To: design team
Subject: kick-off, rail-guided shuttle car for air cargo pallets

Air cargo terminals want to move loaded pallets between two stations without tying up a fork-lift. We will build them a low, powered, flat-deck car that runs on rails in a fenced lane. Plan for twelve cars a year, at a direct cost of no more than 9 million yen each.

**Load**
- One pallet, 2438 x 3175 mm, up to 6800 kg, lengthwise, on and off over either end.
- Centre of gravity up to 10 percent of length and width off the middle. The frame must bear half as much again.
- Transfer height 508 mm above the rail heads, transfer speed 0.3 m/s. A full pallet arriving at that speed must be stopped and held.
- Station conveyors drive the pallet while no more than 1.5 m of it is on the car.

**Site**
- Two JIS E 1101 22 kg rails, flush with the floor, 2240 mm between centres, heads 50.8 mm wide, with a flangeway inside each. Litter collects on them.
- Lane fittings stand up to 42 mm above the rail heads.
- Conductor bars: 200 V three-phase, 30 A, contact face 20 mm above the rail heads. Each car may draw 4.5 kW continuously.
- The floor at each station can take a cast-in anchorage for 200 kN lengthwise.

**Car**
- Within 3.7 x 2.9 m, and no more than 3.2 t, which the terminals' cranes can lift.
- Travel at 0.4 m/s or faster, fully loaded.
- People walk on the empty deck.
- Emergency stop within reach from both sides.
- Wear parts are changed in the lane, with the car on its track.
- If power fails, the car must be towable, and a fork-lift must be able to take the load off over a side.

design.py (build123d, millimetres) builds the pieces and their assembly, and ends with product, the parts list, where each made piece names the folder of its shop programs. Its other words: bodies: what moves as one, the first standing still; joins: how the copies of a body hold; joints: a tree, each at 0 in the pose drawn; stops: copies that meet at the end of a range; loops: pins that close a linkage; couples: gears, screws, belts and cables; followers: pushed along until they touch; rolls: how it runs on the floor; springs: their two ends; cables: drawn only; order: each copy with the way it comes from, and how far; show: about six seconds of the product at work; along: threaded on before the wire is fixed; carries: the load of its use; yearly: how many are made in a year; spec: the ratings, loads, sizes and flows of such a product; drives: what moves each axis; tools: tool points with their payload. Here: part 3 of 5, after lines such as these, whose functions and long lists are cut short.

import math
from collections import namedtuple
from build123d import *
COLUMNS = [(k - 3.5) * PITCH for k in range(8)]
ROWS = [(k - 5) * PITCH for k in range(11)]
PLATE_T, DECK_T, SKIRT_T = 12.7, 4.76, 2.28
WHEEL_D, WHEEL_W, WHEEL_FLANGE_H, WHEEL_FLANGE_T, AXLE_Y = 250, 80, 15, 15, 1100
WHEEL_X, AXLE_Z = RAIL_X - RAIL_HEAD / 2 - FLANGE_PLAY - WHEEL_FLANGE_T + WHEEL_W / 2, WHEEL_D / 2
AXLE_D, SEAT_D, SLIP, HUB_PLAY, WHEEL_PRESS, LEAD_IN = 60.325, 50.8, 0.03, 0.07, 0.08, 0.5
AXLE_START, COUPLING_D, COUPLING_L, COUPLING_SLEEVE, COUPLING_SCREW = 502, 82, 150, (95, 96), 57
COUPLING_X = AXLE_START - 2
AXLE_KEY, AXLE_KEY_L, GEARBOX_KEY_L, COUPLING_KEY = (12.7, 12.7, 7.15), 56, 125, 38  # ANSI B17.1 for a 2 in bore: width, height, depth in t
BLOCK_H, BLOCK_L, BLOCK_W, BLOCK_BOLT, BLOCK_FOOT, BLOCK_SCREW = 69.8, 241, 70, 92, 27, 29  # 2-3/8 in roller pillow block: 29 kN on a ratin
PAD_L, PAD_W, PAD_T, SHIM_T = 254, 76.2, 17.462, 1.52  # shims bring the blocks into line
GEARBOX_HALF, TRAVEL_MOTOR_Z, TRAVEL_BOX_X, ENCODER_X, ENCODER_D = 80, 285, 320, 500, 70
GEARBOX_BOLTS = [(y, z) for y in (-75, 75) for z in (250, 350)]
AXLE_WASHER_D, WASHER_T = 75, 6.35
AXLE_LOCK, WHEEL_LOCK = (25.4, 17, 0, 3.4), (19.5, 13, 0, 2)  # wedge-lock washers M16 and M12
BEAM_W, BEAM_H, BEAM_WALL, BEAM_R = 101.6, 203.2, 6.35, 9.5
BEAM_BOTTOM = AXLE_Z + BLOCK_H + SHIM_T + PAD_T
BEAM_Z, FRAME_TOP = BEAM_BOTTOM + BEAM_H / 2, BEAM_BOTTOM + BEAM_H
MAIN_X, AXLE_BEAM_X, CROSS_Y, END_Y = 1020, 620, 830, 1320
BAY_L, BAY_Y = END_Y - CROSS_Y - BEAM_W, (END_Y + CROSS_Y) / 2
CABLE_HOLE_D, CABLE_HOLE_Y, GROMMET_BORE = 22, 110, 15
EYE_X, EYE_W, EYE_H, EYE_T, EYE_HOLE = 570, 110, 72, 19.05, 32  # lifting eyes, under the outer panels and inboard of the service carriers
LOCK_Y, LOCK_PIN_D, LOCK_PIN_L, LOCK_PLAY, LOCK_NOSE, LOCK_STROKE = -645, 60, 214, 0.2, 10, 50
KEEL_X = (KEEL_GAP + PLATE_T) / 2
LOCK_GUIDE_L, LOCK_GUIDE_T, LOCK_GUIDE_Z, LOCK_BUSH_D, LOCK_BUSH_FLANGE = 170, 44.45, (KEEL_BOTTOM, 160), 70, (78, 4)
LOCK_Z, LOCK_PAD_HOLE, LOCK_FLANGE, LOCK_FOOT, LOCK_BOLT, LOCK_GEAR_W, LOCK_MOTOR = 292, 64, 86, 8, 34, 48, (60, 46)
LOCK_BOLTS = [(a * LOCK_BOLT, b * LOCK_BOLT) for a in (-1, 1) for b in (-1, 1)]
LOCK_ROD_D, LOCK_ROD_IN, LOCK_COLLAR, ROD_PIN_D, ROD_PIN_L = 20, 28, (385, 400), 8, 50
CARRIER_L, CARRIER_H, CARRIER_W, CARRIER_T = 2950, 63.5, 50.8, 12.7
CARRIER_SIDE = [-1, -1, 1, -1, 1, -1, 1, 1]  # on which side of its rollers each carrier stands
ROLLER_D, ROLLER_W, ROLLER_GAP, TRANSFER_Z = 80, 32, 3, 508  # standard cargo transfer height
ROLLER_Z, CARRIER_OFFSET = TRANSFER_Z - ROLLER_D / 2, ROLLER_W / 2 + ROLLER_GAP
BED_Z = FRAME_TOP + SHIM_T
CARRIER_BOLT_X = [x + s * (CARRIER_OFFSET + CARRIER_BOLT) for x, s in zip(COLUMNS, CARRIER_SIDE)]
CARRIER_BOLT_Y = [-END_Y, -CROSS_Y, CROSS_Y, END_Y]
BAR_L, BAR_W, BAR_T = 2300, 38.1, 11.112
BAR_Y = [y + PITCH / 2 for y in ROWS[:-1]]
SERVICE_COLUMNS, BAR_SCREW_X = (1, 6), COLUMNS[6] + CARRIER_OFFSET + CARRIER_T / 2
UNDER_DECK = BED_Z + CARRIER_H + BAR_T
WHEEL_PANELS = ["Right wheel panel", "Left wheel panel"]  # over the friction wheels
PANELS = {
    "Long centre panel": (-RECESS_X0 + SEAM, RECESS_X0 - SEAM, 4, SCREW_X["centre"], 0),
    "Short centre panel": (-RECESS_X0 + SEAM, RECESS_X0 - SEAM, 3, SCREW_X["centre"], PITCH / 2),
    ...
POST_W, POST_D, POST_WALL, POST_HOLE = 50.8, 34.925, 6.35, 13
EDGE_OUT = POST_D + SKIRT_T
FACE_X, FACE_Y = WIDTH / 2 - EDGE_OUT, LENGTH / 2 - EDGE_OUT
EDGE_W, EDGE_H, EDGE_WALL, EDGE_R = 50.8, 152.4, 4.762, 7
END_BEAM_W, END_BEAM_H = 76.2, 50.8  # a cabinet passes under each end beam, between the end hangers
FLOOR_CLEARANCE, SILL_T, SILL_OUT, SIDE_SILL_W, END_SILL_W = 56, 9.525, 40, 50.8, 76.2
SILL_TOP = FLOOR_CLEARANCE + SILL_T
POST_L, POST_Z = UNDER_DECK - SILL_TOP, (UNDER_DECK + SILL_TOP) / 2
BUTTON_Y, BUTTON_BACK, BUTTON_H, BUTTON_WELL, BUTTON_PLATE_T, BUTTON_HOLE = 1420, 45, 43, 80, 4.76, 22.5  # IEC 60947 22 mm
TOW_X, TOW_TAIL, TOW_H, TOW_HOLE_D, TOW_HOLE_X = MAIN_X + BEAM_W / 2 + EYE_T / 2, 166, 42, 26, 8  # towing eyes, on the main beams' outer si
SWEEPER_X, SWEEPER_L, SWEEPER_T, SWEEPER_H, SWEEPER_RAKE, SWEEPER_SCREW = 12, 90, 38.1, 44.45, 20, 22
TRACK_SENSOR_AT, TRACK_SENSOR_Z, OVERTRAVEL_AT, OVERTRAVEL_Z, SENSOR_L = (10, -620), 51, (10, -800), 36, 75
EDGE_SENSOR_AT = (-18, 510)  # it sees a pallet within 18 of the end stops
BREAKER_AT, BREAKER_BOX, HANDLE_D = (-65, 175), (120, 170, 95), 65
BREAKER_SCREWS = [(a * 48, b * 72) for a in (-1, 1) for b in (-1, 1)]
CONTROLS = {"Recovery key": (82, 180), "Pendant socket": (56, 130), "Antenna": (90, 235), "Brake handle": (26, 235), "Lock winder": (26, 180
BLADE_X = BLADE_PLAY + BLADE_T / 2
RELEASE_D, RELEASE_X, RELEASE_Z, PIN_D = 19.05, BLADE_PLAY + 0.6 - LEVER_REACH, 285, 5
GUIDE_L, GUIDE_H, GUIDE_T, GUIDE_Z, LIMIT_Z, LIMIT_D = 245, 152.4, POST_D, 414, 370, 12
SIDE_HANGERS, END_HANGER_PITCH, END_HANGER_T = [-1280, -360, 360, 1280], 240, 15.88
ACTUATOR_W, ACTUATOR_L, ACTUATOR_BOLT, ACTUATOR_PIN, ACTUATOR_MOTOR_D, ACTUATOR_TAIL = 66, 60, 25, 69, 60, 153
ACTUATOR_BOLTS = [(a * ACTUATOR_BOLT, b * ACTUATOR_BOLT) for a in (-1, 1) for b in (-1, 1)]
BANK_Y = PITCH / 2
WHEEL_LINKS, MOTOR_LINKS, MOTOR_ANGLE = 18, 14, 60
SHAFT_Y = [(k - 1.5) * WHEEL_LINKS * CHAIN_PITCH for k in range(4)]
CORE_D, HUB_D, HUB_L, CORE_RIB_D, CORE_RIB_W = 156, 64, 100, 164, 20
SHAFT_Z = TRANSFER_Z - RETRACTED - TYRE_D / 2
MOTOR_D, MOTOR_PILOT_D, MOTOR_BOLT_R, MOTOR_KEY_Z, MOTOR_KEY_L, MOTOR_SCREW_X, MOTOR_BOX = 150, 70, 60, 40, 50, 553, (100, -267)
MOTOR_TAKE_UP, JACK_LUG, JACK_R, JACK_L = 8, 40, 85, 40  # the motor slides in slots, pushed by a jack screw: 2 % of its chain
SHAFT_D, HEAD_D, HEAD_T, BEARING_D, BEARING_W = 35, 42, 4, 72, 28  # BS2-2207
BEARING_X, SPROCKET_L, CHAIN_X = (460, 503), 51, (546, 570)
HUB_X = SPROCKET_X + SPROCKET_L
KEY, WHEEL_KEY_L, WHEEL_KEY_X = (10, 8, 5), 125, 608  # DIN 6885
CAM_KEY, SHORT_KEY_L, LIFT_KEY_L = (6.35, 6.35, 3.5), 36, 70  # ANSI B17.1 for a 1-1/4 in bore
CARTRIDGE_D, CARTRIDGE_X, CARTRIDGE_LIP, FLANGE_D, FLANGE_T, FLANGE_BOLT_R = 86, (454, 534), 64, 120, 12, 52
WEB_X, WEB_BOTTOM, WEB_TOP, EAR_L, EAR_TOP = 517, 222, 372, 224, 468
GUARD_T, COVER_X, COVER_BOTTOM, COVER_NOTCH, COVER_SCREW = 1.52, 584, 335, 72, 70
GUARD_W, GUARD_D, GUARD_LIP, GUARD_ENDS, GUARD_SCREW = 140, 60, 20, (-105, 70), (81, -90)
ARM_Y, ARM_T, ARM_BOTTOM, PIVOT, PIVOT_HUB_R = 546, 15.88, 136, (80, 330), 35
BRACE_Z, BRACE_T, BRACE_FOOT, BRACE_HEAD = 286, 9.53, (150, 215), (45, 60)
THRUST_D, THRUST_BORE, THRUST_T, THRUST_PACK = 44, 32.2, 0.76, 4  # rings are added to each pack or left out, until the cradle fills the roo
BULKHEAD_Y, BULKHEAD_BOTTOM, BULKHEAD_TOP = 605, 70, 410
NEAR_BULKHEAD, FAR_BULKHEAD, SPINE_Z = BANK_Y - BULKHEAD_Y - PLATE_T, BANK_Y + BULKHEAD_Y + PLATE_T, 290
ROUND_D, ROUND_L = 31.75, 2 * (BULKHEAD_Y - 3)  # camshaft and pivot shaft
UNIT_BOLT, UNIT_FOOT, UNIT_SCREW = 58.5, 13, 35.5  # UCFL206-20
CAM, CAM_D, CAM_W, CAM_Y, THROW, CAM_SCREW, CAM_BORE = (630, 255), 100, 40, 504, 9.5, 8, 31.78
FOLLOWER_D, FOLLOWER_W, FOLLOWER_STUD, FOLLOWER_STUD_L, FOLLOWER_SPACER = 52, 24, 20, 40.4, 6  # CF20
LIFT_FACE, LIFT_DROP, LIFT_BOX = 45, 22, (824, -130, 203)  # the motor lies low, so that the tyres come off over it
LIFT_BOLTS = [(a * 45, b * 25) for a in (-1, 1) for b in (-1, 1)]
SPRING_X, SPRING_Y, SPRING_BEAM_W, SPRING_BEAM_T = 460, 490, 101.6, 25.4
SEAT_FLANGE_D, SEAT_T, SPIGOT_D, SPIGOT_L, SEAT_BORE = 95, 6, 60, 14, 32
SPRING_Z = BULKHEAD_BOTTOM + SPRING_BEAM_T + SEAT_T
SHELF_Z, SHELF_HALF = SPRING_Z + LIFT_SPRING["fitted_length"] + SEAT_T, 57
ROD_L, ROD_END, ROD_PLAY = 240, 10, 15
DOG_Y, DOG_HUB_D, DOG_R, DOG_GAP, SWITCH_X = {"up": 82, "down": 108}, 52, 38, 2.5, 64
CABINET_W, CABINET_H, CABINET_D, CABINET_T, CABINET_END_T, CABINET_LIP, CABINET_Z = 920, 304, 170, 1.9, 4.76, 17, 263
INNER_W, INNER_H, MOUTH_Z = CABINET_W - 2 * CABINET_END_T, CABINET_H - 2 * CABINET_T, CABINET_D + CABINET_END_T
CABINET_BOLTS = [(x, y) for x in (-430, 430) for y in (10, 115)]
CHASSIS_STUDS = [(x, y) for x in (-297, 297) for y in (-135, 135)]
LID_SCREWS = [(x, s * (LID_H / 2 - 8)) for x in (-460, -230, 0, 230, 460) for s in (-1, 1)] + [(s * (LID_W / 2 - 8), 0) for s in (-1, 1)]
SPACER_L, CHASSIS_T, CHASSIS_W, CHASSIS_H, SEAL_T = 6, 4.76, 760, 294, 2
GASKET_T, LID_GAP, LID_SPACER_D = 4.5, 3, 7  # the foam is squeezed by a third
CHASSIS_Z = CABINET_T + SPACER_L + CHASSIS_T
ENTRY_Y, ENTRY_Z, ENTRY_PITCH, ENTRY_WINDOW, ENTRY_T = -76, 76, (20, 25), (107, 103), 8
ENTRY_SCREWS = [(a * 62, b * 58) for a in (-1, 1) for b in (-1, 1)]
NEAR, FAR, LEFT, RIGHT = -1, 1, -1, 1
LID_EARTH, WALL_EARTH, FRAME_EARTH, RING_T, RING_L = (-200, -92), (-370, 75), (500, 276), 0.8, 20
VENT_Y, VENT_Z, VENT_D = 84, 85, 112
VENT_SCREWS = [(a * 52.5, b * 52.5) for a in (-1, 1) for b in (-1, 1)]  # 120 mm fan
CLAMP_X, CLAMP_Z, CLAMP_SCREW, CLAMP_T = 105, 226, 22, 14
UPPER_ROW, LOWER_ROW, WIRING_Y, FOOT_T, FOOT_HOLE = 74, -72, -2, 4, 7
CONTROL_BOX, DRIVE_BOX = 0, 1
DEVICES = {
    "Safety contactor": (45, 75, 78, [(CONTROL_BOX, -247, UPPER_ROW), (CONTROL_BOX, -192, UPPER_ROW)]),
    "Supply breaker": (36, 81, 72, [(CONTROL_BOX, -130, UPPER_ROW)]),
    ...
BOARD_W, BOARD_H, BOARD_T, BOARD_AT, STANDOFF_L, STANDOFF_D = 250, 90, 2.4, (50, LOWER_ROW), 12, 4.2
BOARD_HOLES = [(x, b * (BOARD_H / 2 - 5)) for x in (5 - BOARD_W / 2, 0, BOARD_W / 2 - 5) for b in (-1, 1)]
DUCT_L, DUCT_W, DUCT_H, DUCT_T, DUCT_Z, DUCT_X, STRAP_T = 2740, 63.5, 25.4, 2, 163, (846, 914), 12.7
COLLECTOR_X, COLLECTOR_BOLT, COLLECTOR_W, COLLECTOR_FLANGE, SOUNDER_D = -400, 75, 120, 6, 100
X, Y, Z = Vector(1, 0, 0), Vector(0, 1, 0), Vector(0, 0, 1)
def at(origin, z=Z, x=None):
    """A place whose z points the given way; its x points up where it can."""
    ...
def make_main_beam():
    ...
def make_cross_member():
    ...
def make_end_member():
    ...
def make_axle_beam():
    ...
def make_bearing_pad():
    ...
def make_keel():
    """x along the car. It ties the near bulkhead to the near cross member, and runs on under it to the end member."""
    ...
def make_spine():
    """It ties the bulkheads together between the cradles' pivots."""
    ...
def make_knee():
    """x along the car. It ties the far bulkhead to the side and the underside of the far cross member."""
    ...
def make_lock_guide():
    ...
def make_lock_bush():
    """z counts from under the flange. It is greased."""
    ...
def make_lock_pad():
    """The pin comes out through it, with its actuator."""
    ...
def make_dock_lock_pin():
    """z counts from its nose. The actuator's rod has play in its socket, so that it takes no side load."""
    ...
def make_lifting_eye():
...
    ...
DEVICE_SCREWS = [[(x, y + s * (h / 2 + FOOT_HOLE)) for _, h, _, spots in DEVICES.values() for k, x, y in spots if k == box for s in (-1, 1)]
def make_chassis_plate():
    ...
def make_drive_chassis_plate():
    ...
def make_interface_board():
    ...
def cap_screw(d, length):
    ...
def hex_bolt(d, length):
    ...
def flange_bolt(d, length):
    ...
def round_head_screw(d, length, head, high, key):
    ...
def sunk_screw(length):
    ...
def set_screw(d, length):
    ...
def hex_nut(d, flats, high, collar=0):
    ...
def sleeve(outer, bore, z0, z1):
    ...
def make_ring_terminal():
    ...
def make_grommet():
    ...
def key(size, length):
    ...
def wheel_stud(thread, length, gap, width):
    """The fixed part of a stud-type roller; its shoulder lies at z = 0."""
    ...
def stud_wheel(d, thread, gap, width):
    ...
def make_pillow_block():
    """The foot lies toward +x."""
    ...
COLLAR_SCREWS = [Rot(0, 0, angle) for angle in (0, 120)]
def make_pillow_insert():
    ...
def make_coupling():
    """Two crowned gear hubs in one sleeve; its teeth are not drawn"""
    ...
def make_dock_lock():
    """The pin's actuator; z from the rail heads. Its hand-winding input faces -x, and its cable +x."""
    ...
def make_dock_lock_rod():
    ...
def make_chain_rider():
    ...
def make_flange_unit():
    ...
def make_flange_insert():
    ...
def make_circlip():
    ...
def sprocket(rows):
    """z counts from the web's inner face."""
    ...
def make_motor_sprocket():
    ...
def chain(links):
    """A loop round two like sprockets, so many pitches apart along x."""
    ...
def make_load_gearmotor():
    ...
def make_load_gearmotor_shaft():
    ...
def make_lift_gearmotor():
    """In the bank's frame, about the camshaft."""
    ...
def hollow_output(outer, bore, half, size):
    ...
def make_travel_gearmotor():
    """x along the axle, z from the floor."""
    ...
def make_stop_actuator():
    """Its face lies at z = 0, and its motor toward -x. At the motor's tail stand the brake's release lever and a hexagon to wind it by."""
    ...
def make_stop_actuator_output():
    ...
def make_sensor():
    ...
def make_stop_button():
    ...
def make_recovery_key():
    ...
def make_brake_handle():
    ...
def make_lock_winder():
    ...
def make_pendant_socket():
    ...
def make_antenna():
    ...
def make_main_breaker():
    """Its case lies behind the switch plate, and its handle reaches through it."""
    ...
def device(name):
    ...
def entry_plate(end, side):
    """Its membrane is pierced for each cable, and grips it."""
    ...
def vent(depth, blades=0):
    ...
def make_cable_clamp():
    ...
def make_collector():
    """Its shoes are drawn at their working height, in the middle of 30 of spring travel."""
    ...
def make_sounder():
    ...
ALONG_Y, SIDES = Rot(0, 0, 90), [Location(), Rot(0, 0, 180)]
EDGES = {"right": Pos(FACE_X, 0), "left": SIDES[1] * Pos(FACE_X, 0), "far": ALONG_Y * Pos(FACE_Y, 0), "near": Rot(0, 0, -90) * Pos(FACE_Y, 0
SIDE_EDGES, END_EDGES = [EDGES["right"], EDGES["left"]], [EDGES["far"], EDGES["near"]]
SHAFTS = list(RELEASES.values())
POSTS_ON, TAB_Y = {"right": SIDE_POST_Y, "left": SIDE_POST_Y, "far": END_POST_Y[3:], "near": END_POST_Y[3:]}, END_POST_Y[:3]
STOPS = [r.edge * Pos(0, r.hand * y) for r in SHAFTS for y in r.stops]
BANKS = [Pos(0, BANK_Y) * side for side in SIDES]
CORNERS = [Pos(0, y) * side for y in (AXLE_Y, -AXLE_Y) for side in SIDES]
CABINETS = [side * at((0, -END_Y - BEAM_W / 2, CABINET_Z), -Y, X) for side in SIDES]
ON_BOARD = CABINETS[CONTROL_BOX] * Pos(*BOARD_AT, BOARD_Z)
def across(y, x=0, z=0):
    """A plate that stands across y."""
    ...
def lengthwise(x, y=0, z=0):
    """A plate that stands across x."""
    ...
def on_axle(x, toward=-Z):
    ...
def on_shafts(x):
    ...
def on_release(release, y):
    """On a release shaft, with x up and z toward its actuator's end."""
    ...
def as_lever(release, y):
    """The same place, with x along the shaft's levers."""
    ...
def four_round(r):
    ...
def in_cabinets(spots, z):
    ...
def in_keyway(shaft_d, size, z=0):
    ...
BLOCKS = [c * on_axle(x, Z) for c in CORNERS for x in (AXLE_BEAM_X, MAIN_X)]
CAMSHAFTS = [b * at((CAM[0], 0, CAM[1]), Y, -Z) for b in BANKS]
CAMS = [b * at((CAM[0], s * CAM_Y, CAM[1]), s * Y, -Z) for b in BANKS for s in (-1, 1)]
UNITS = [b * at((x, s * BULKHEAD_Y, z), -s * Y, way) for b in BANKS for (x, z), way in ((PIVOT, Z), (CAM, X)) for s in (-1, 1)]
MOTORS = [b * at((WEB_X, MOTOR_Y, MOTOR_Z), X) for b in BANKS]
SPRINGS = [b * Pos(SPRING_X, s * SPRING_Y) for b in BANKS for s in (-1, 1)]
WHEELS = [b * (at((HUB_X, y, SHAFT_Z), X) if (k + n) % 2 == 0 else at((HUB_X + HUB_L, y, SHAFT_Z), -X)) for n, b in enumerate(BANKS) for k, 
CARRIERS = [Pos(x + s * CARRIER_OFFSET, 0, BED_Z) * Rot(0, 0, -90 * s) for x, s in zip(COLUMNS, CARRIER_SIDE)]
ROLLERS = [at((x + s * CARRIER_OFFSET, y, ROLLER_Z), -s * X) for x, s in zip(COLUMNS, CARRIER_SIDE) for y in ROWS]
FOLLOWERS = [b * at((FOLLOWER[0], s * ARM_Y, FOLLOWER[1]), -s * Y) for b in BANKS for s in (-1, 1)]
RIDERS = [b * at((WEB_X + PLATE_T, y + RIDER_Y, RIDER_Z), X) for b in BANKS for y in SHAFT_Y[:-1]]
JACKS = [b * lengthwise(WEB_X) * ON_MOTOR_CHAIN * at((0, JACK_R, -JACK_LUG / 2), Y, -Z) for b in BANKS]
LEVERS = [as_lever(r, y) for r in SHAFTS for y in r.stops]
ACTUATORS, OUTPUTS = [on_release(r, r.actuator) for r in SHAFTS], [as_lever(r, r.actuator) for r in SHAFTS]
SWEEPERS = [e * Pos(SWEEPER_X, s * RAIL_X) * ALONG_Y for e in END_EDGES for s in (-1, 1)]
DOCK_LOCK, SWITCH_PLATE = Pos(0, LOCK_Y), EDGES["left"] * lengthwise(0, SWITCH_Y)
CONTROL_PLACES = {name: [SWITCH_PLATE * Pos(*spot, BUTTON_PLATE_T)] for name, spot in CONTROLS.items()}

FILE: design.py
BUTTONS = [e * lengthwise(BUTTON_PLATE_T, s * BUTTON_Y, POST_Z) for e in SIDE_EDGES for s in (-1, 1)]
ENTRY_PLATES = ("Left entry plate", "Right entry plate", "Far right entry plate", "Far left entry plate")
ENTRIES = [c * at((s * CABINET_W / 2, ENTRY_Y, ENTRY_Z), s * X) for c in CABINETS for s in (-1, 1)]
VENTS = [c * at((s * CABINET_W / 2, VENT_Y, VENT_Z), s * X) for c in CABINETS for s in (-1, 1)]
LOAD_SENSOR_Y = [BAR_Y[1], BAR_Y[4], BAR_Y[8]]
CLAMPS = [at((s * CLAMP_X, NEAR_BULKHEAD, CLAMP_Z), -Y) for s in (1, -1)]
DOGS = [b * at((CAM[0], DOG_Y[end], CAM[1]), Y, toward) for b in BANKS for end, toward in (("up", -X), ("down", X))]
CAM_SWITCHES = [b * at((CAM[0], y, CAM[1]), X) for b in BANKS for y in DOG_Y.values()]
COVERS = [b * Pos(WEB_X + PLATE_T / 2, y, EAR_TOP) for b in BANKS for y in SHAFT_Y]
GUARDS = [b * lengthwise(WEB_X + PLATE_T + GUARD_D) * ON_MOTOR_CHAIN * Rot(180, 0, 0) for b in BANKS]
NEAR_HOLE, FAR_HOLE = AXLE_Y - CABLE_HOLE_Y, AXLE_Y + CABLE_HOLE_Y
CABLE_HOLES = {"Axle beam-2": [(AXLE_BEAM_X, -NEAR_HOLE)], "Axle beam-3": [(AXLE_BEAM_X, NEAR_HOLE), (AXLE_BEAM_X, FAR_HOLE)], "Axle beam-4": [(-AXLE_BEAM_X, NEAR_HOLE)]}
EARTH_STUDS = [c * stud for c in CABINETS for stud in (at((*LID_EARTH, MOUTH_Z + LID_GAP), -Z, -X), at((WALL_EARTH[0], -CABINET_H / 2, WALL_EARTH[1]), -Y, -X))]
EARTH_SCREWS = [side * at((FRAME_EARTH[0], -END_Y - BEAM_W / 2, FRAME_EARTH[1]), -Y, -Z) for side in SIDES]
PANEL_PLACES = {
    "Long centre panel": [Pos(0, y, UNDER_DECK) for y in (BAR_Y[4], BAR_Y[8])],
    "Short centre panel": [Pos(0, ROWS[1], UNDER_DECK)],
    "Long outer panel": [Pos(0, BAR_Y[1], UNDER_DECK) * side for side in SIDES],
    "Short outer panel": [Pos(0, ROWS[9], UNDER_DECK) * side for side in SIDES],
    **{name: [Pos(0, BANK_Y, UNDER_DECK) * side] for name, side in zip(WHEEL_PANELS, SIDES)},
}
SKIRT_EDGES = {"End skirt": (END_EDGES, (-1, 1)), "Middle skirt": (SIDE_EDGES, (1,)), "Corner skirt": (SIDE_EDGES, (-1, 1))}
SKIRT_PLACES = {name: [e * at((EDGE_OUT - SKIRT_T / 2, 0, POST_Z), X, s * Y) for e in edges for s in hands] for name, (edges, hands) in SKIRT_EDGES.items()}
SKIRT_SCREWS = {name: [e * at((EDGE_OUT, s * y, POST_Z + z), X) for e in edges for s in hands for y, z in skirt_holes(name)] for name, (edges, hands) in SKIRT_EDGES.items()}

PLACES = {
    "Main beam": [side * Pos(MAIN_X, 0, BEAM_Z) * ALONG_Y for side in SIDES],
    "Cross member": [side * Pos(0, -CROSS_Y, BEAM_Z) for side in SIDES],
    "End member": [side * Pos(0, -END_Y, BEAM_Z) for side in SIDES],
    "Axle beam": [side * Pos(x, -BAY_Y, BEAM_Z) * Rot(0, 0, -90) for side in SIDES for x in (-AXLE_BEAM_X, AXLE_BEAM_X)],
    "Bearing pad": [c * Pos(x, 0, BEAM_BOTTOM - PAD_T / 2) * ALONG_Y for c in CORNERS for x in (AXLE_BEAM_X, MAIN_X)],
    "Keel": [lengthwise(s * KEEL_X) for s in (-1, 1)],
    "Knee": [lengthwise(s * KEEL_X) for s in (-1, 1)],
    "Spine": [Pos(0, BANK_Y, SPINE_Z) * ALONG_Y],
    "Lock guide": [DOCK_LOCK * Pos(0, 0, z) * ALONG_Y for z in LOCK_GUIDE_Z],
    "Lock pad": [DOCK_LOCK * Pos(0, 0, LOCK_Z - PLATE_T / 2)],
    "Lifting eye": [side * across(-CROSS_Y, s * EYE_X, FRAME_TOP) for side in SIDES for s in (-1, 1)],
    "Towing eye": [e * across(s * TOW_X) for e in END_EDGES for s in (-1, 1)],
    "Gearbox mount": [lengthwise(-GEARBOX_HALF - PLATE_T / 2, AXLE_Y)],
    "Bulkhead": [across(BANK_Y + s * (BULKHEAD_Y + PLATE_T / 2)) for s in (-1, 1)],
    "Spring beam": [b * Pos(SPRING_X, 0, BULKHEAD_BOTTOM + SPRING_BEAM_T / 2) * ALONG_Y for b in BANKS],
    "Lift mount": [b * across(LIFT_FACE + PLATE_T / 2, *CAM) for b in BANKS],
    "Switch bracket": [b * lengthwise(CAM[0] + SWITCH_X + PLATE_T / 2, 0, CAM[1]) for b in BANKS],
    "Duct strap": [side * across(y, sum(DUCT_X) / 2, DUCT_Z) for side in SIDES for y in CARRIER_BOLT_Y],
    "Duct": [side * Pos(x, 0, DUCT_Z) * ALONG_Y for side in SIDES for x in DUCT_X],
    "Side hanger": [e * across(y) for e in SIDE_EDGES for y in SIDE_HANGERS],
    "End hanger": [r.edge * across(r.hand * y) for r in SHAFTS[2:] for y in r.hangers],
    "Side beam": [e * Pos(-EDGE_W / 2, 0, UNDER_DECK - EDGE_H / 2) * ALONG_Y for e in SIDE_EDGES],
    "Doubler": [s * lengthwise(END_Y + BEAM_W / 2 - FACE_Y, 0, BEAM_Z) for s in STOPS[-4:]],
    "Stop beam": [s * Pos(-END_BEAM_W / 2, 0, UNDER_DECK - EDGE_H / 2) * ALONG_Y for s in STOPS[-4:]],
    "Corner beam": [r.edge * at((-END_BEAM_W / 2, 0, UNDER_DECK - EDGE_H / 2), r.hand * Z, r.hand * Y) for r in SHAFTS[2:]],
    "End beam": [e * Pos(-END_BEAM_W / 2, 0, UNDER_DECK - END_BEAM_H / 2) * ALONG_Y for e in END_EDGES],
    "Post": [EDGES[e] * at((POST_D, y, POST_Z), -X) for e in EDGES for y in POSTS_ON[e]],
    "Skirt tab": [e * at((POST_D, y, z), -X, toward) for e in END_EDGES for z, toward in ((UNDER_DECK, -Z), (SILL_TOP, Z)) for y in TAB_Y],
    "Side sill": [e * Pos(SILL_OUT - SIDE_SILL_W / 2, 0, SILL_TOP - SILL_T / 2) * ALONG_Y for e in SIDE_EDGES],
    "End sill": [e * Pos(SILL_OUT - END_SILL_W / 2, 0, SILL_TOP - SILL_T / 2) * ALONG_Y for e in END_EDGES],
    "Rail sweeper": [s * Pos(0, 0, FLOOR_CLEARANCE - SWEEPER_H / 2) for s in SWEEPERS],
    "Sweeper screw": [s * Pos(x, 0, SILL_TOP) for s in SWEEPERS for x in (-SWEEPER_SCREW, SWEEPER_SCREW)],
    "Switch plate": [SWITCH_PLATE],
    "Button plate": [b * Pos(0, 0, -BUTTON_PLATE_T) for b in BUTTONS],
    "Blade guide": [s * at((0, 0, GUIDE_Z), -X, -Y) for s in STOPS],
    "Side rim": [e * Pos(0, 0, UNDER_DECK) for e in SIDE_EDGES],
    "End rim": [e * Pos(0, 0, UNDER_DECK) for e in END_EDGES],
    **PANEL_PLACES,
    "Deck screw": [p * Pos(x, y, DECK_T) for name in PANELS for p in PANEL_PLACES[name] for x, y in panel_layout(name)[4]],
    "End skirt": SKIRT_PLACES["End skirt"],
    "Middle skirt": SKIRT_PLACES["Middle skirt"],
    "Corner skirt": SKIRT_PLACES["Corner skirt"][:3],
    "Switch skirt": SKIRT_PLACES["Corner skirt"][3:],
    "Seam strap": [e * lengthwise(POST_D, 0, POST_Z) for e in END_EDGES],
    "End skirt screw": SKIRT_SCREWS["End skirt"],
    "Side skirt screw": [p for k in (0, 1) for name in ("Middle skirt", "Corner skirt") for half in [len(SKIRT_SCREWS[name]) // 2] for p in SKIRT_SCREWS[name][k * half:(k + 1) * half]],
    "Shim": [Pos(x + s * CARRIER_OFFSET, y, FRAME_TOP) * Rot(0, 0, -90 * s) for x, s in zip(COLUMNS, CARRIER_SIDE) for y in CARRIER_BOLT_Y],
    "Carrier": [place for k, place in enumerate(CARRIERS) if k not in SERVICE_COLUMNS],
    "Service carrier": [CARRIERS[k] for k in SERVICE_COLUMNS],
    "Bar screw": [Pos(s * BAR_SCREW_X, y, UNDER_DECK) for s in (-1, 1) for y in BAR_Y],

    "Carrier bolt": [Pos(x, y, BED_Z + CARRIER_T) for x in CARRIER_BOLT_X for y in CARRIER_BOLT_Y],
    "Deck bar": [Pos(0, y, UNDER_DECK - BAR_T / 2) for y in BAR_Y],
    "Odd rib": [Pos(0, y - BAR_W / 2 - DECK_T / 2) * side * across(0) for y in BAR_Y[4:8:2] for side in SIDES],
    "Even rib": [Pos(0, y - BAR_W / 2 - DECK_T / 2) * side * across(0) for y in BAR_Y[5:8:2] for side in SIDES],
    "Roller": ROLLERS,
    "Roller stud": ROLLERS,
    "Stop blade": [s * lengthwise(BLADE_X) for s in STOPS],
    "Limit screw": [s * at((GUIDE_T - 4, 0, LIMIT_Z), X) for s in STOPS],
    "Stop lever": LEVERS,
    "Lever pin": [lever * at((0, 0, 0), Y) for lever in LEVERS],
    "Side release shaft": [as_lever(r, sum(r.ends) / 2) for r in SHAFTS[:2]],
    "End release shaft": [as_lever(r, sum(r.ends) / 2) for r in SHAFTS[2:]],
    "Shaft bush": [on_release(r, y - r.t / 2) for r in SHAFTS for y in r.hangers],
    "Stop actuator": ACTUATORS,
    "Stop actuator output": OUTPUTS,
    "Output pin": [o * at((0, 0, ACTUATOR_PIN), Y) for o in OUTPUTS],
    "Actuator screw": [a * at((u, v, -r.t), -Z) for a, r in zip(ACTUATORS, SHAFTS) for u, v in ACTUATOR_BOLTS],
    "Cradle web": [b * lengthwise(WEB_X + PLATE_T / 2) for b in BANKS],
    "Cradle arm": [b * across(s * (ARM_Y + ARM_T / 2)) for b in BANKS for s in (-1, 1)],
    "Cradle brace": [b * Pos(0, 0, BRACE_Z) for b in BANKS],
    "Thrust ring": [b * at((PIVOT[0], s * (ARM_Y + ARM_T + k * THRUST_T), PIVOT[1]), s * Y) for b in BANKS for s in (-1, 1) for k in range(THRUST_PACK)],
    "Pivot shaft": [b * at((PIVOT[0], 0, PIVOT[1]), Y) for b in BANKS],
    "Spring shelf": [b * at((SPRING_X, s * SPRING_Y, SHELF_Z + PLATE_T / 2), s * Z) for b in BANKS for s in (-1, 1)],
    "Lower spring seat": [s * Pos(0, 0, SPRING_Z - SEAT_T) for s in SPRINGS],
    "Upper spring seat": [s * at((0, 0, SHELF_Z), -Z) for s in SPRINGS],
    "Lift spring": [s * Pos(0, 0, SPRING_Z) for s in SPRINGS],
    "Guide rod": [s * Pos(0, 0, BULKHEAD_BOTTOM - ROD_END + ROD_L) for s in SPRINGS],
    "Rod jam nut": [s * at((0, 0, BULKHEAD_BOTTOM), -Z) for s in SPRINGS],
    "Rod locknut": [s * Pos(0, 0, SHELF_Z + PLATE_T + ROD_PLAY) for s in SPRINGS],
    "Flange unit": UNITS,
    "Flange insert": UNITS,
    "Flange insert screw": [u * at((0, ROUND_D / 2 + 6, UNIT_SCREW), Y) for u in UNITS],
    "Flange unit screw": [u * Pos(s * UNIT_BOLT, 0, UNIT_FOOT) for u in UNITS for s in (-1, 1)],
    "Camshaft": CAMSHAFTS,
    "Lift cam": CAMS,
    "Cam key": [c * in_keyway(ROUND_D, CAM_KEY, CAM_W / 2) for c in CAMS],
    "Cam screw": [c * at((-ROUND_D / 2 - 16, 0, CAM_SCREW), -X) for c in CAMS],
    "Cam follower": FOLLOWERS,
    "Cam follower stud": FOLLOWERS,
    "Follower spacer": [f * at((0, 0, -ARM_T), -Z) for f in FOLLOWERS],
    "Follower nut": [f * at((0, 0, -ARM_T - FOLLOWER_SPACER), -Z) for f in FOLLOWERS],
    "Switch dog": DOGS,
    "Dog screw": [d * at((-ROUND_D / 2 - 10, 0, 0), -X) for d in DOGS],
    "Lift gearmotor": [b * Pos(CAM[0], 0, CAM[1]) for b in BANKS],
    "Lift gearmotor output": CAMSHAFTS,
    "Lift key": [c * in_keyway(ROUND_D, CAM_KEY) for c in CAMSHAFTS],
    "Lift screw": [b * at((CAM[0] + x, LIFT_FACE + PLATE_T, CAM[1] + z), Y) for b in BANKS for x, z in LIFT_BOLTS],
    "Cartridge": on_shafts(WEB_X),
    "Cartridge screw": [c * p * at((0, 0, -FLANGE_T), -Z) for c in on_shafts(WEB_X) for p in four_round(FLANGE_BOLT_R)],
    "Bearing outer ring": [c * Pos(0, 0, x) for c in on_shafts(0) for x in BEARING_X],
    "Bearing inner ring": [c * Pos(0, 0, x) for c in on_shafts(0) for x in BEARING_X],
    "Bearing spacer": on_shafts(BEARING_X[0] + BEARING_W),
    "Circlip": on_shafts(BEARING_X[0]),
    "Wheel shaft": on_shafts(BEARING_X[0]),
    "Wheel key": [c * in_keyway(SHAFT_D, KEY) for c in on_shafts(WHEEL_KEY_X)],
    "Double sprocket": on_shafts(WEB_X),
    "Wheel core": WHEELS,
    "Tyre": WHEELS,
    "Wheel washer": on_shafts(HUB_X + HUB_L),
    "Wheel lock washer": on_shafts(HUB_X + HUB_L + WASHER_T),
    "Wheel bolt": on_shafts(HUB_X + HUB_L + WASHER_T + WHEEL_LOCK[3]),
    "Load gearmotor": MOTORS,
    "Load gearmotor shaft": MOTORS,
    "Motor screw": [m * p * Pos(0, 0, PLATE_T) for m in MOTORS for p in four_round(MOTOR_BOLT_R)],
    "Motor key": [m * in_keyway(SHAFT_D, KEY, MOTOR_KEY_Z) for m in MOTORS],
    "Motor sprocket": MOTORS,
    "Sprocket screw": [m * at((SHAFT_D / 2 + KEY[1] - KEY[2] + 10, 0, MOTOR_SCREW_X - WEB_X), X) for m in MOTORS],
    "Wheel chain": [b * lengthwise(CHAIN_X[k % 2], SHAFT_Y[k], SHAFT_Z) for b in BANKS for k in range(3)],
    "Motor chain": [b * lengthwise(CHAIN_X[1], SHAFT_Y[0], SHAFT_Z) * Rot(0, 0, -MOTOR_ANGLE) for b in BANKS],
    "Chain rider": RIDERS,
    "Rider bolt": [r * at((0, 0, -PLATE_T), -Z) for r in RIDERS],
    "Jack lug": JACKS,
    "Jack screw": [j * Pos(0, 0, MOTOR_D / 2 + JACK_L - JACK_R) for j in JACKS],
    "Jack nut": [j * Pos(0, 0, PLATE_T) for j in JACKS],
    "Chain cover": COVERS,
    "Cover screw": [c * Pos(0, s * COVER_SCREW, GUARD_T) for c in COVERS for s in (-1, 1)],
    "Motor guard": GUARDS,
    "Guard screw": [g * at((s * GUARD_SCREW[0], GUARD_SCREW[1], GUARD_D - GUARD_T), -Z) for g in GUARDS for s in (-1, 1)],
    "Half axle": [c * on_axle(AXLE_START) for c in CORNERS],
    "Travel wheel": [c * on_axle(WHEEL_X) for c in CORNERS],
    "Travel wheel key": [c * on_axle(WHEEL_X) * in_keyway(SEAT_D, AXLE_KEY) for c in CORNERS],
    "Axle washer": [c * on_axle(WHEEL_X + WHEEL_W / 2) for c in CORNERS],
    "Axle lock washer": [c * on_axle(WHEEL_X + WHEEL_W / 2 + WASHER_T) for c in CORNERS],
    "Axle bolt": [c * on_axle(WHEEL_X + WHEEL_W / 2 + WASHER_T + AXLE_LOCK[3]) for c in CORNERS],
    "Pillow block": BLOCKS,
    "Pillow insert": BLOCKS,
    "Pillow insert screw": [b * turn * at((-AXLE_D / 2 - 10, 0, BLOCK_SCREW), -X) for b in BLOCKS for turn in COLLAR_SCREWS],
    "Block shim": [c * Pos(x, 0, AXLE_Z + BLOCK_H) * Rot(0, 0, -90) for c in CORNERS for x in (AXLE_BEAM_X, MAIN_X)],
    "Pillow bolt": [b * at((BLOCK_H - BLOCK_FOOT, s * BLOCK_BOLT, 0), -X) for b in BLOCKS for s in (-1, 1)],
    "Centre shaft": [CORNERS[0] * on_axle(0)],
    "Coupling": [c * on_axle(COUPLING_X) for c in CORNERS[:2]],
    "Coupling key": [c * on_axle(COUPLING_X) * in_keyway(SEAT_D, AXLE_KEY, s * COUPLING_KEY) for c in CORNERS[:2] for s in (-1, 1)],
    "Coupling screw": [c * on_axle(COUPLING_X) * at((SEAT_D / 2 + AXLE_KEY[1] - AXLE_KEY[2] + 12, 0, s * COUPLING_SCREW), X) for c in CORNERS[:2] for s in (-1, 1)],
    "Travel gearmotor": [CORNERS[0]],
    "Travel gearmotor output": [CORNERS[0] * on_axle(0)],
    "Gearbox key": [CORNERS[0] * on_axle(0) * in_keyway(SEAT_D, AXLE_KEY)],
    "Gearbox bolt": [at((-GEARBOX_HALF - PLATE_T, AXLE_Y + y, z), -X) for y, z in GEARBOX_BOLTS],
    "Dock lock": [DOCK_LOCK],
    "Dock lock rod": [DOCK_LOCK],
    "Dock lock pin": [DOCK_LOCK * Pos(0, 0, FLOOR_CLEARANCE)],
    "Rod pin": [DOCK_LOCK * at((0, 0, FLOOR_CLEARANCE + LOCK_PIN_L - LOCK_ROD_IN / 2), Y)],
    "Lock bush": [DOCK_LOCK * at((0, 0, z + LOCK_GUIDE_T), -Z) for z in LOCK_GUIDE_Z],
    "Lock bolt": [DOCK_LOCK * Pos(x, y, LOCK_Z + LOCK_FOOT) for x, y in LOCK_BOLTS],
    "Cabinet": CABINETS,
    "Cabinet end": [c * at((s * (CABINET_W - CABINET_END_T) / 2, 0, 0), -X) for c in CABINETS for s in (-1, 1)],
    "Cabinet frame": [c * Pos(0, 0, CABINET_D) for c in CABINETS],
    "Cabinet lid": [c * Pos(0, 0, MOUTH_Z + LID_GAP) for c in CABINETS],
    "Lid gasket": [c * Pos(0, 0, MOUTH_Z) for c in CABINETS],
    "Lid screw": in_cabinets(LID_SCREWS, MOUTH_Z + LID_GAP + CABINET_T),
    "Lid spacer": in_cabinets(LID_SCREWS, MOUTH_Z),
    "Earth stud": [e * Pos(0, 0, -CABINET_T) for e in EARTH_STUDS],
    "Ring terminal": EARTH_STUDS + EARTH_SCREWS,
    "Earth nut": [e * Pos(0, 0, RING_T) for e in EARTH_STUDS],
    "Earth screw": [e * Pos(0, 0, RING_T) for e in EARTH_SCREWS],
    "Chassis plate": [CABINETS[CONTROL_BOX] * Pos(0, 0, CHASSIS_Z - CHASSIS_T)],
    "Drive chassis plate": [CABINETS[DRIVE_BOX] * Pos(0, 0, CHASSIS_Z - CHASSIS_T)],
    "Chassis stud": in_cabinets(CHASSIS_STUDS, 0),
    "Chassis spacer": in_cabinets(CHASSIS_STUDS, CABINET_T),
    "Chassis nut": in_cabinets(CHASSIS_STUDS, CHASSIS_Z),
    "Sealing washer": in_cabinets(CABINET_BOLTS, CABINET_T),
    "Cabinet screw": in_cabinets(CABINET_BOLTS, CABINET_T + SEAL_T),
    **{name: [CABINETS[box] * Pos(x, y, CHASSIS_Z) for box, x, y in DEVICES[name][3]] for name in DEVICES},
    "Device screw": [c * Pos(x, y, CHASSIS_Z + FOOT_T) for c, screws in zip(CABINETS, DEVICE_SCREWS) for x, y in screws],
    "Interface board": [ON_BOARD],
    "Standoff": [ON_BOARD * Pos(x, y, -STANDOFF_L) for x, y in BOARD_HOLES],
    "Board screw": [ON_BOARD * Pos(x, y, BOARD_T) for x, y in BOARD_HOLES],
    **{name: [place] for name, place in zip(ENTRY_PLATES, ENTRIES)},
    "Entry screw": [e * Pos(z, y, ENTRY_T) for e in ENTRIES for y, z in ENTRY_SCREWS],
    "Outlet filter": VENTS[::2],
    "Filter fan": VENTS[1::2],
    "Vent screw": [v * Pos(x, y, ENTRY_T) for v in VENTS for x, y in VENT_SCREWS],
    "Grommet": [at((x + s * BEAM_W / 2, y, TRAVEL_MOTOR_Z), s * X) for spots in CABLE_HOLES.values() for x, y in spots for s in (-1, 1)],
    "Cable clamp": CLAMPS,
    "Clamp screw": [c * Pos(CLAMP_SCREW, 0, CLAMP_T) for c in CLAMPS],
    "Collector": [Pos(COLLECTOR_X, -CROSS_Y, BEAM_BOTTOM)],
    "Sounder": [Pos(-COLLECTOR_X, CROSS_Y, BEAM_BOTTOM)],
    "Underside screw": [side * at((COLLECTOR_X + s * COLLECTOR_BOLT, -CROSS_Y, BEAM_BOTTOM - COLLECTOR_FLANGE), -Z) for side in SIDES for s in (-1, 1)],
    "Cam switch": [c * at((0, 0, DOG_R + DOG_GAP), -Z) for c in CAM_SWITCHES],
    "Cam switch nut": [c * Pos(0, 0, SWITCH_X + PLATE_T) for c in CAM_SWITCHES],
    "Load sensor": [Pos(0, y, UNDER_DECK - 0.5) for y in LOAD_SENSOR_Y],
    "Load sensor nut": [at((0, y, UNDER_DECK - BAR_T), -Z) for y in LOAD_SENSOR_Y],
    "Track sensor": [e * at((*TRACK_SENSOR_AT, TRACK_SENSOR_Z), -Z) for e in SIDE_EDGES],
    "Track sensor nut": [e * Pos(*TRACK_SENSOR_AT, SILL_TOP) for e in SIDE_EDGES],
    "Edge sensor": [e * Pos(*EDGE_SENSOR_AT, UNDER_DECK - 0.5) for e in END_EDGES],
    "Edge sensor nut": [e * at((*EDGE_SENSOR_AT, UNDER_DECK - END_BEAM_H), -Z) for e in END_EDGES],
    "Overtravel switch": [e * at((*OVERTRAVEL_AT, OVERTRAVEL_Z), -Z) for e in SIDE_EDGES],
    "Overtravel switch nut": [e * Pos(*OVERTRAVEL_AT, SILL_TOP) for e in SIDE_EDGES],
    "Main breaker": [SWITCH_PLATE * Pos(*BREAKER_AT)],
    "Breaker screw": [SWITCH_PLATE * Pos(*BREAKER_AT) * Pos(x, y, BUTTON_PLATE_T) for x, y in BREAKER_SCREWS],
    **CONTROL_PLACES,
    "Control nut": [SWITCH_PLATE * at(spot, -Z) for spot in CONTROLS.values()],
    "Stop button": BUTTONS,
    "Stop button nut": [b * at((0, 0, -BUTTON_PLATE_T), -Z) for b in BUTTONS],
}
STANDING = Pos(0, 0, WHEEL_FLANGE_H)  # off its track, the car stands on its wheels' flanges


def copies(name, piece):
    return [STANDING * place * piece for place in PLACES[name]]


if __name__ == "__main__":
    assembly = Compound(children=[
        *copies("Main beam", make_main_beam()),  # Main beam
        *copies("Cross member", make_cross_member()),  # Cross member
        *copies("End member", make_end_member()),  # End member
        *copies("Axle beam", make_axle_beam()),  # Axle beam
        *copies("Bearing pad", make_bearing_pad()),  # Bearing pad
        *copies("Keel", make_keel()),  # Keel
        *copies("Knee", make_knee()),  # Knee
        *copies("Spine", make_spine()),  # Spine
        *copies("Lock guide", make_lock_guide()),  # Lock guide
        *copies("Lock pad", make_lock_pad()),  # Lock pad
        *copies("Lifting eye", make_lifting_eye()),  # Lifting eye
        *copies("Towing eye", make_towing_eye()),  # Towing eye
        *copies("Gearbox mount", make_gearbox_mount()),  # Gearbox mount
        *copies("Bulkhead", make_bulkhead()),  # Bulkhead
        *copies("Spring beam", make_spring_beam()),  # Spring beam
        *copies("Lift mount", make_lift_mount()),  # Lift mount
        *copies("Switch bracket", make_switch_bracket()),  # Switch bracket
        *copies("Duct strap", make_duct_strap()),  # Duct strap
        *copies("Duct", make_duct()),  # Duct
        *copies("Side hanger", make_side_hanger()),  # Side hanger
        *copies("End hanger", make_end_hanger()),  # End hanger
        *copies("Doubler", make_doubler()),  # Doubler
        *copies("Side beam", make_side_beam()),  # Side beam
        *copies("Stop beam", make_stop_beam()),  # Stop beam
        *copies("Corner beam", make_corner_beam()),  # Corner beam
        *copies("End beam", make_end_beam()),  # End beam
        *copies("Post", make_post()),  # Post
        *copies("Skirt tab", make_skirt_tab()),  # Skirt tab
        *copies("Side sill", make_side_sill()),  # Side sill
        *copies("End sill", make_end_sill()),  # End sill
        *copies("Rail sweeper", make_rail_sweeper()),  # Rail sweeper
        *copies("Sweeper screw", cap_screw(10, 25)),  # Sweeper screw
        *copies("Switch plate", make_switch_plate()),  # Switch plate
        *copies("Button plate", make_button_plate()),  # Button plate
        *copies("Blade guide", make_blade_guide()),  # Blade guide
        *copies("Side rim", make_side_rim()),  # Side rim
        *copies("End rim", make_end_rim()),  # End rim
        *copies("Long centre panel", make_long_centre_panel()),  # Long centre panel
        *copies("Short centre panel", make_short_centre_panel()),  # Short centre panel
        *copies("Long outer panel", make_long_outer_panel()),  # Long outer panel
        *copies("Short outer panel", make_short_outer_panel()),  # Short outer panel
        *copies("Right wheel panel", make_right_wheel_panel()),  # Right wheel panel
        *copies("Left wheel panel", make_left_wheel_panel()),  # Left wheel panel
        *copies("Deck screw", sunk_screw(16)),  # Deck screw
        *copies("End skirt", make_end_skirt()),  # End skirt
        *copies("Middle skirt", make_middle_skirt()),  # Middle skirt
        *copies("Corner skirt", make_corner_skirt()),  # Corner skirt
        *copies("Switch skirt", make_switch_skirt()),  # Switch skirt
        *copies("Seam strap", make_seam_strap()),  # Seam strap
        *copies("End skirt screw", round_head_screw(6, 10, 10.5, 3.3, 4)),  # End skirt screw
        *copies("Side skirt screw", round_head_screw(6, 10, 10.5, 3.3, 4)),  # Side skirt screw
        *copies("Shim", make_shim()),  # Shim
        *copies("Carrier", make_carrier()),  # Carrier
        *copies("Service carrier", make_service_carrier()),  # Service carrier
        *copies("Bar screw", sunk_screw(20)),  # Bar screw
        *copies("Carrier bolt", flange_bolt(6, 25)),  # Carrier bolt
        *copies("Deck bar", make_deck_bar()),  # Deck bar
        *copies("Odd rib", make_odd_rib()),  # Odd rib
        *copies("Even rib", make_even_rib()),  # Even rib
        *copies("Roller", stud_wheel(ROLLER_D, 12, ROLLER_GAP, ROLLER_W)),  # Roller
        *copies("Roller stud", wheel_stud(12, CARRIER_T, ROLLER_GAP, ROLLER_W)),  # Roller stud
        *copies("Stop blade", make_stop_blade()),  # Stop blade
        *copies("Limit screw", set_screw(12, 25)),  # Limit screw
        *copies("Stop lever", make_stop_lever()),  # Stop lever
        *copies("Lever pin", sleeve(PIN_D, 3, -22, 22)),  # Lever pin
        *copies("Side release shaft", make_side_release_shaft()),  # Side release shaft
        *copies("End release shaft", make_end_release_shaft()),  # End release shaft
        *copies("Shaft bush", make_shaft_bush()),  # Shaft bush
        *copies("Stop actuator", make_stop_actuator()),  # Stop actuator
        *copies("Stop actuator output", make_stop_actuator_output()),  # Stop actuator output
        *copies("Output pin", sleeve(PIN_D, 3, -15, 15)),  # Output pin
        *copies("Actuator screw", cap_screw(6, 25)),  # Actuator screw
        *copies("Cradle web", make_cradle_web()),  # Cradle web
        *copies("Cradle arm", make_cradle_arm()),  # Cradle arm
        *copies("Cradle brace", make_cradle_brace()),  # Cradle brace
        *copies("Thrust ring", make_thrust_ring()),  # Thrust ring
        *copies("Pivot shaft", make_pivot_shaft()),  # Pivot shaft
        *copies("Spring shelf", make_spring_shelf()),  # Spring shelf
        *copies("Lower spring seat", make_spring_seat()),  # Lower spring seat
        *copies("Upper spring seat", make_spring_seat()),  # Upper spring seat
        *copies("Lift spring", make_lift_spring()),  # Lift spring
        *copies("Guide rod", sleeve(16, 0, -ROD_L, 0)),  # Guide rod
        *copies("Rod jam nut", hex_nut(16, 24, 8)),  # Rod jam nut
        *copies("Rod locknut", hex_nut(16, 24, 14.8, 4.8)),  # Rod locknut
        *copies("Flange unit", make_flange_unit()),  # Flange unit
        *copies("Flange insert", make_flange_insert()),  # Flange insert
        *copies("Flange insert screw", set_screw(6, 6)),  # Flange insert screw
        *copies("Flange unit screw", flange_bolt(12, 25)),  # Flange unit screw
        *copies("Camshaft", make_camshaft()),  # Camshaft
        *copies("Lift cam", make_lift_cam()),  # Lift cam
        *copies("Cam key", key(CAM_KEY, SHORT_KEY_L)),  # Cam key
        *copies("Cam screw", set_screw(8, 16)),  # Cam screw
        *copies("Cam follower", stud_wheel(FOLLOWER_D, FOLLOWER_STUD, 1, FOLLOWER_W)),  # Cam follower
        *copies("Cam follower stud", wheel_stud(FOLLOWER_STUD, FOLLOWER_STUD_L, 1, FOLLOWER_W)),  # Cam follower stud
        *copies("Follower spacer", sleeve(32, 20.5, 0, FOLLOWER_SPACER)),  # Follower spacer
        *copies("Follower nut", hex_nut(FOLLOWER_STUD, 30, 16)),  # Follower nut
        *copies("Switch dog", make_switch_dog()),  # Switch dog
        *copies("Dog screw", set_screw(6, 10)),  # Dog screw
        *copies("Lift gearmotor", make_lift_gearmotor()),  # Lift gearmotor
        *copies("Lift gearmotor output", hollow_output(50, ROUND_D, LIFT_FACE - 1, CAM_KEY)),  # Lift gearmotor output
        *copies("Lift key", key(CAM_KEY, LIFT_KEY_L)),  # Lift key
        *copies("Lift screw", flange_bolt(8, 25)),  # Lift screw
        *copies("Cartridge", make_cartridge()),  # Cartridge
        *copies("Cartridge screw", cap_screw(8, 25)),  # Cartridge screw
        *copies("Bearing outer ring", sleeve(BEARING_D, 45.1, 0, BEARING_W)),  # Bearing outer ring
        *copies("Bearing inner ring", sleeve(45, SHAFT_D, 0, BEARING_W)),  # Bearing inner ring
        *copies("Bearing spacer", make_bearing_spacer()),  # Bearing spacer
        *copies("Circlip", make_circlip()),  # Circlip
        *copies("Wheel shaft", make_wheel_shaft()),  # Wheel shaft
        *copies("Wheel key", key(KEY, WHEEL_KEY_L)),  # Wheel key
        *copies("Double sprocket", sprocket(CHAIN_X)),  # Double sprocket
        *copies("Wheel core", make_wheel_core()),  # Wheel core
        *copies("Tyre", make_tyre()),  # Tyre
        *copies("Wheel washer", make_wheel_washer()),  # Wheel washer
        *copies("Wheel lock washer", sleeve(*WHEEL_LOCK)),  # Wheel lock washer
        *copies("Wheel bolt", hex_bolt(12, 30)),  # Wheel bolt
        *copies("Load gearmotor", make_load_gearmotor()),  # Load gearmotor
        *copies("Load gearmotor shaft", make_load_gearmotor_shaft()),  # Load gearmotor shaft
        *copies("Motor screw", flange_bolt(8, 25)),  # Motor screw
        *copies("Motor key", key(KEY, MOTOR_KEY_L)),  # Motor key
        *copies("Motor sprocket", make_motor_sprocket()),  # Motor sprocket
        *copies("Sprocket screw", set_screw(8, 10)),  # Sprocket screw
        *copies("Wheel chain", chain(WHEEL_LINKS)),  # Wheel chain
        *copies("Motor chain", chain(MOTOR_LINKS)),  # Motor chain
        *copies("Chain rider", make_chain_rider()),  # Chain rider
        *copies("Rider bolt", flange_bolt(12, 30)),  # Rider bolt
        *copies("Jack lug", make_jack_lug()),  # Jack lug
        *copies("Jack screw", hex_bolt(10, JACK_L)),  # Jack screw
        *copies("Jack nut", hex_nut(10, 16, 5)),  # Jack nut
        *copies("Chain cover", make_chain_cover()),  # Chain cover
        *copies("Cover screw", round_head_screw(6, 10, 10.5, 3.3, 4)),  # Cover screw
        *copies("Motor guard", make_motor_guard()),  # Motor guard
        *copies("Guard screw", round_head_screw(6, 10, 10.5, 3.3, 4)),  # Guard screw
        *copies("Half axle", make_half_axle()),  # Half axle
        *copies("Travel wheel", make_travel_wheel()),  # Travel wheel
        *copies("Travel wheel key", key(AXLE_KEY, AXLE_KEY_L)),  # Travel wheel key
        *copies("Axle washer", make_axle_washer()),  # Axle washer
        *copies("Axle lock washer", sleeve(*AXLE_LOCK)),  # Axle lock washer
        *copies("Axle bolt", hex_bolt(16, 40)),  # Axle bolt
        *copies("Pillow block", make_pillow_block()),  # Pillow block
        *copies("Pillow insert", make_pillow_insert()),  # Pillow insert
        *copies("Pillow insert screw", set_screw(10, 10)),  # Pillow insert screw
        *copies("Block shim", make_block_shim()),  # Block shim
        *copies("Pillow bolt", flange_bolt(16, 45)),  # Pillow bolt
        *copies("Centre shaft", make_centre_shaft()),  # Centre shaft

        *copies("Coupling", make_coupling()),  # Coupling
        *copies("Coupling key", key(AXLE_KEY, AXLE_KEY_L)),  # Coupling key
        *copies("Coupling screw", set_screw(10, 12)),  # Coupling screw
        *copies("Travel gearmotor", make_travel_gearmotor()),  # Travel gearmotor
        *copies("Travel gearmotor output", hollow_output(75, SEAT_D, GEARBOX_HALF, AXLE_KEY)),  # Travel gearmotor output
        *copies("Gearbox key", key(AXLE_KEY, GEARBOX_KEY_L)),  # Gearbox key
        *copies("Gearbox bolt", flange_bolt(12, 30)),  # Gearbox bolt
        *copies("Dock lock", make_dock_lock()),  # Dock lock
        *copies("Dock lock rod", make_dock_lock_rod()),  # Dock lock rod
        *copies("Dock lock pin", make_dock_lock_pin()),  # Dock lock pin
        *copies("Rod pin", sleeve(ROD_PIN_D, 5, -ROD_PIN_L / 2, ROD_PIN_L / 2)),  # Rod pin
        *copies("Lock bush", make_lock_bush()),  # Lock bush
        *copies("Lock bolt", cap_screw(8, 20)),  # Lock bolt
        *copies("Cabinet", make_cabinet()),  # Cabinet
        *copies("Cabinet end", make_cabinet_end()),  # Cabinet end
        *copies("Cabinet frame", make_cabinet_frame()),  # Cabinet frame
        *copies("Cabinet lid", make_cabinet_lid()),  # Cabinet lid
        *copies("Lid gasket", make_lid_gasket()),  # Lid gasket
        *copies("Lid screw", round_head_screw(4, 10, 8, 3.1, 2.5)),  # Lid screw
        *copies("Lid spacer", sleeve(LID_SPACER_D, 4.3, 0, LID_GAP)),  # Lid spacer
        *copies("Earth stud", sleeve(6, 0, 0, 16)),  # Earth stud
        *copies("Ring terminal", make_ring_terminal()),  # Ring terminal
        *copies("Earth nut", hex_nut(6, 10, 5.2, 1.8)),  # Earth nut
        *copies("Earth screw", cap_screw(6, 8)),  # Earth screw
        *copies("Chassis plate", make_chassis_plate()),  # Chassis plate
        *copies("Drive chassis plate", make_drive_chassis_plate()),  # Drive chassis plate
        *copies("Chassis stud", sleeve(6, 0, 0, 25)),  # Chassis stud
        *copies("Chassis spacer", sleeve(14, 6.4, 0, SPACER_L)),  # Chassis spacer
        *copies("Chassis nut", hex_nut(6, 10, 5.2, 1.8)),  # Chassis nut
        *copies("Sealing washer", sleeve(11, 6.4, 0, SEAL_T)),  # Sealing washer
        *copies("Cabinet screw", cap_screw(6, 12)),  # Cabinet screw
        *copies("Safety contactor", device("Safety contactor")),  # Safety contactor
        *copies("Travel breaker", device("Travel breaker")),  # Travel breaker
        *copies("Load breaker", device("Load breaker")),  # Load breaker
        *copies("Lift breaker", device("Lift breaker")),  # Lift breaker
        *copies("Supply breaker", device("Supply breaker")),  # Supply breaker
        *copies("Lift starter", device("Lift starter")),  # Lift starter
        *copies("Power supply", device("Power supply")),  # Power supply
        *copies("Travel inverter", device("Travel inverter")),  # Travel inverter
        *copies("Load inverter", device("Load inverter")),  # Load inverter
        *copies("Safety relay", device("Safety relay")),  # Safety relay
        *copies("Reset relay", device("Reset relay")),  # Reset relay
        *copies("Control breaker", device("Control breaker")),  # Control breaker
        *copies("Braking resistor", device("Braking resistor")),  # Braking resistor
        *copies("Controller", device("Controller")),  # Controller
        *copies("Terminal strip", device("Terminal strip")),  # Terminal strip
        *copies("Device screw", round_head_screw(4, 10, 8, 3.1, 2.5)),  # Device screw
        *copies("Interface board", make_interface_board()),  # Interface board
        *copies("Standoff", sleeve(STANDOFF_D, 3, 0, STANDOFF_L)),  # Standoff
        *copies("Board screw", round_head_screw(3, 8, 5.6, 2.4, 2)),  # Board screw
        *copies("Left entry plate", entry_plate(NEAR, LEFT)),  # Left entry plate
        *copies("Right entry plate", entry_plate(NEAR, RIGHT)),  # Right entry plate
        *copies("Far right entry plate", entry_plate(FAR, RIGHT)),  # Far right entry plate
        *copies("Far left entry plate", entry_plate(FAR, LEFT)),  # Far left entry plate
        *copies("Entry screw", round_head_screw(4, 12, 8, 3.1, 2.5)),  # Entry screw
        *copies("Outlet filter", vent(20)),  # Outlet filter
        *copies("Filter fan", vent(45, blades=7)),  # Filter fan
        *copies("Vent screw", round_head_screw(4, 12, 8, 3.1, 2.5)),  # Vent screw
        *copies("Grommet", make_grommet()),  # Grommet
        *copies("Cable clamp", make_cable_clamp()),  # Cable clamp
        *copies("Clamp screw", cap_screw(6, 25)),  # Clamp screw
        *copies("Collector", make_collector()),  # Collector
        *copies("Sounder", make_sounder()),  # Sounder
        *copies("Underside screw", cap_screw(6, 12)),  # Underside screw
        *copies("Cam switch", make_sensor()),  # Cam switch
        *copies("Cam switch nut", hex_nut(12, 18, 6)),  # Cam switch nut
        *copies("Load sensor", make_sensor()),  # Load sensor
        *copies("Load sensor nut", hex_nut(12, 18, 6)),  # Load sensor nut
        *copies("Track sensor", make_sensor()),  # Track sensor
        *copies("Track sensor nut", hex_nut(12, 18, 6)),  # Track sensor nut
        *copies("Edge sensor", make_sensor()),  # Edge sensor
        *copies("Edge sensor nut", hex_nut(12, 18, 6)),  # Edge sensor nut
        *copies("Overtravel switch", make_sensor()),  # Overtravel switch
        *copies("Overtravel switch nut", hex_nut(12, 18, 6)),  # Overtravel switch nut
        *copies("Main breaker", make_main_breaker()),  # Main breaker
        *copies("Breaker screw", round_head_screw(6, 16, 10.5, 3.3, 4)),  # Breaker screw
        *copies("Recovery key", make_recovery_key()),  # Recovery key
        *copies("Brake handle", make_brake_handle()),  # Brake handle
        *copies("Lock winder", make_lock_winder()),  # Lock winder
        *copies("Pendant socket", make_pendant_socket()),  # Pendant socket
        *copies("Antenna", make_antenna()),  # Antenna
        *copies("Control nut", hex_nut(22, 28, 6)),  # Control nut
        *copies("Stop button", make_stop_button()),  # Stop button
        *copies("Stop button nut", hex_nut(22, 28, 6)),  # Stop button nut
    ])


# ---- Pieces
S235, S355, DC01, C45, ALLOY, TURNING = "mild steel S235", "structural steel S355", "steel DC01", "steel C45", "alloy steel 42CrMo4", "free-cutting steel 11SMnPb30"
BRONZE, WEAR_PLATE, S690 = "phosphor bronze", "wear steel 450 HB", "structural steel S690"
BLUE, DECK_BLUE, YELLOW, RED = "#2a84d8 paint", "#1c5cab paint", "#f2cf12 paint", "#e0202c paint"
GREY, LIGHT_GREY, ZINC, BLACK, STEEL = "grey paint", "light grey paint", "zinc steel", "blackened steel", "steel"
STUD_WHEEL = "stud-type conveyor wheel 80 x 32, sealed ball bearings, 2.5 kN, M12 stud with locking patch"
CAM_FOLLOWER = "cam follower CF20, 52 x 24, needle bearing"
BEARING = "sealed spherical roller bearing BS2-2207-2RS, 35 x 72 x 28"
FLANGE_UNIT = "flange bearing unit UCFL206-20"
ENTRY_PLATE = "membrane cable entry plate, 20 ways with strain relief, IP65"
PILLOW_BLOCK = "sealed spherical roller pillow block bearing, 2-3/8 in bore, set-screw collar, C 170 kN"
TRAVEL_GEARMOTOR = "parallel-shaft geared motor 200 V 2.2 kW, 38:1, 2 in hollow shaft, spring brake with hand-release lever, encoder"
LOAD_GEARMOTOR = "inline geared motor 200 V 0.75 kW, 50:1, spring brake"
LIFT_GEARMOTOR = "parallel-shaft geared motor 200 V 0.2 kW, 100:1, 1-1/4 in hollow shaft, spring brake"
STOP_ACTUATOR = "reversing quarter-turn geared motor actuator 24 V 50 W, 300:1, hollow shaft, separately wired spring brake 24 V 5 W with hand release, winding hexagon, two limit switches"
LOCK_ACTUATOR = "flange-mounted linear actuator 24 V 30 W, stroke 50, self-locking screw, hand-winding input, two limit switches"
ROLLER_CHAIN = "ANSI 50 high-fatigue roller chain, allowable load 7.5 kN"
SENSOR_THREAD, PANEL_THREAD = (12, 1, -2, -62), (22, 1.5, -1, -18)


def made(folder, finish=BLUE, material=S235):
    return {"folder": folder, "material": material, "finish": finish}


def unit(name, grams, finish=STEEL, threads=None, material="steel", **more):
    return {"bought": name, "grams": grams, "finish": finish, "material": material, **({"threads": threads} if threads else {}), **more}


def flanged(d, pitch, length, grams):
    return unit(f"DIN 6921 serrated flange bolt M{d}x{length}, 8.8", grams, ZINC, [male(d, pitch, 0, -length)])


def male(d, pitch, z0, z1):
    return {"male": True, "d": d, "pitch": pitch, "from": [0, 0, z0], "to": [0, 0, z1]}


def female(d, pitch, mouth, end):
    return {"male": False, "d": d, "pitch": pitch, "from": list(mouth), "to": list(end)}


# Threads without a lock washer, serrated head or locknut are set in thread-locking compound
PIECES = {
    "Main beam": made("main_beam"),
    "Cross member": made("cross_member", BLUE, S355),
    "End member": made("end_member", BLUE, S355),
    "Axle beam": made("axle_beam"),
    "Bearing pad": made("bearing_pad"),
    "Keel": made("keel", BLUE, S355),
    "Knee": made("knee", BLUE, S355),
    "Spine": made("spine", BLUE, S355),
    "Lock guide": made("lock_guide", BLUE, S355),
    "Lock pad": made("lock_pad"),
    "Lifting eye": made("lifting_eye", BLUE, S355),
    "Towing eye": made("towing_eye", BLUE, S355),
    "Gearbox mount": made("gearbox_mount"),
    "Bulkhead": made("bulkhead", BLUE, S355),
    "Spring beam": made("spring_beam"),
    "Lift mount": made("lift_mount"),
    "Switch bracket": made("switch_bracket"),
    "Duct strap": made("duct_strap"),
    "Duct": made("duct"),
    "Side hanger": made("side_hanger"),
    "End hanger": made("end_hanger", BLUE, S690),
    "Doubler": made("doubler", BLUE, S355),
    "Side beam": made("side_beam"),
    "Stop beam": made("stop_beam", BLUE, S355),
    "Corner beam": made("corner_beam", BLUE, S355),
    "End beam": made("end_beam", BLUE, S355),
    "Post": made("post"),
    "Skirt tab": made("skirt_tab"),
    "Side sill": made("side_sill"),
    "End sill": made("end_sill"),
    "Rail sweeper": made("rail_sweeper", BLACK),
    "Sweeper screw": {"bought": "ISO4762 M10x25"},
    "Switch plate": made("switch_plate"),
    "Button plate": made("button_plate", YELLOW),
    "Blade guide": made("blade_guide", BLUE, S690),
    "Side rim": made("side_rim", YELLOW),
    "End rim": made("end_rim", YELLOW),
    "Long centre panel": made("long_centre_panel", DECK_BLUE),
    "Short centre panel": made("short_centre_panel", DECK_BLUE),
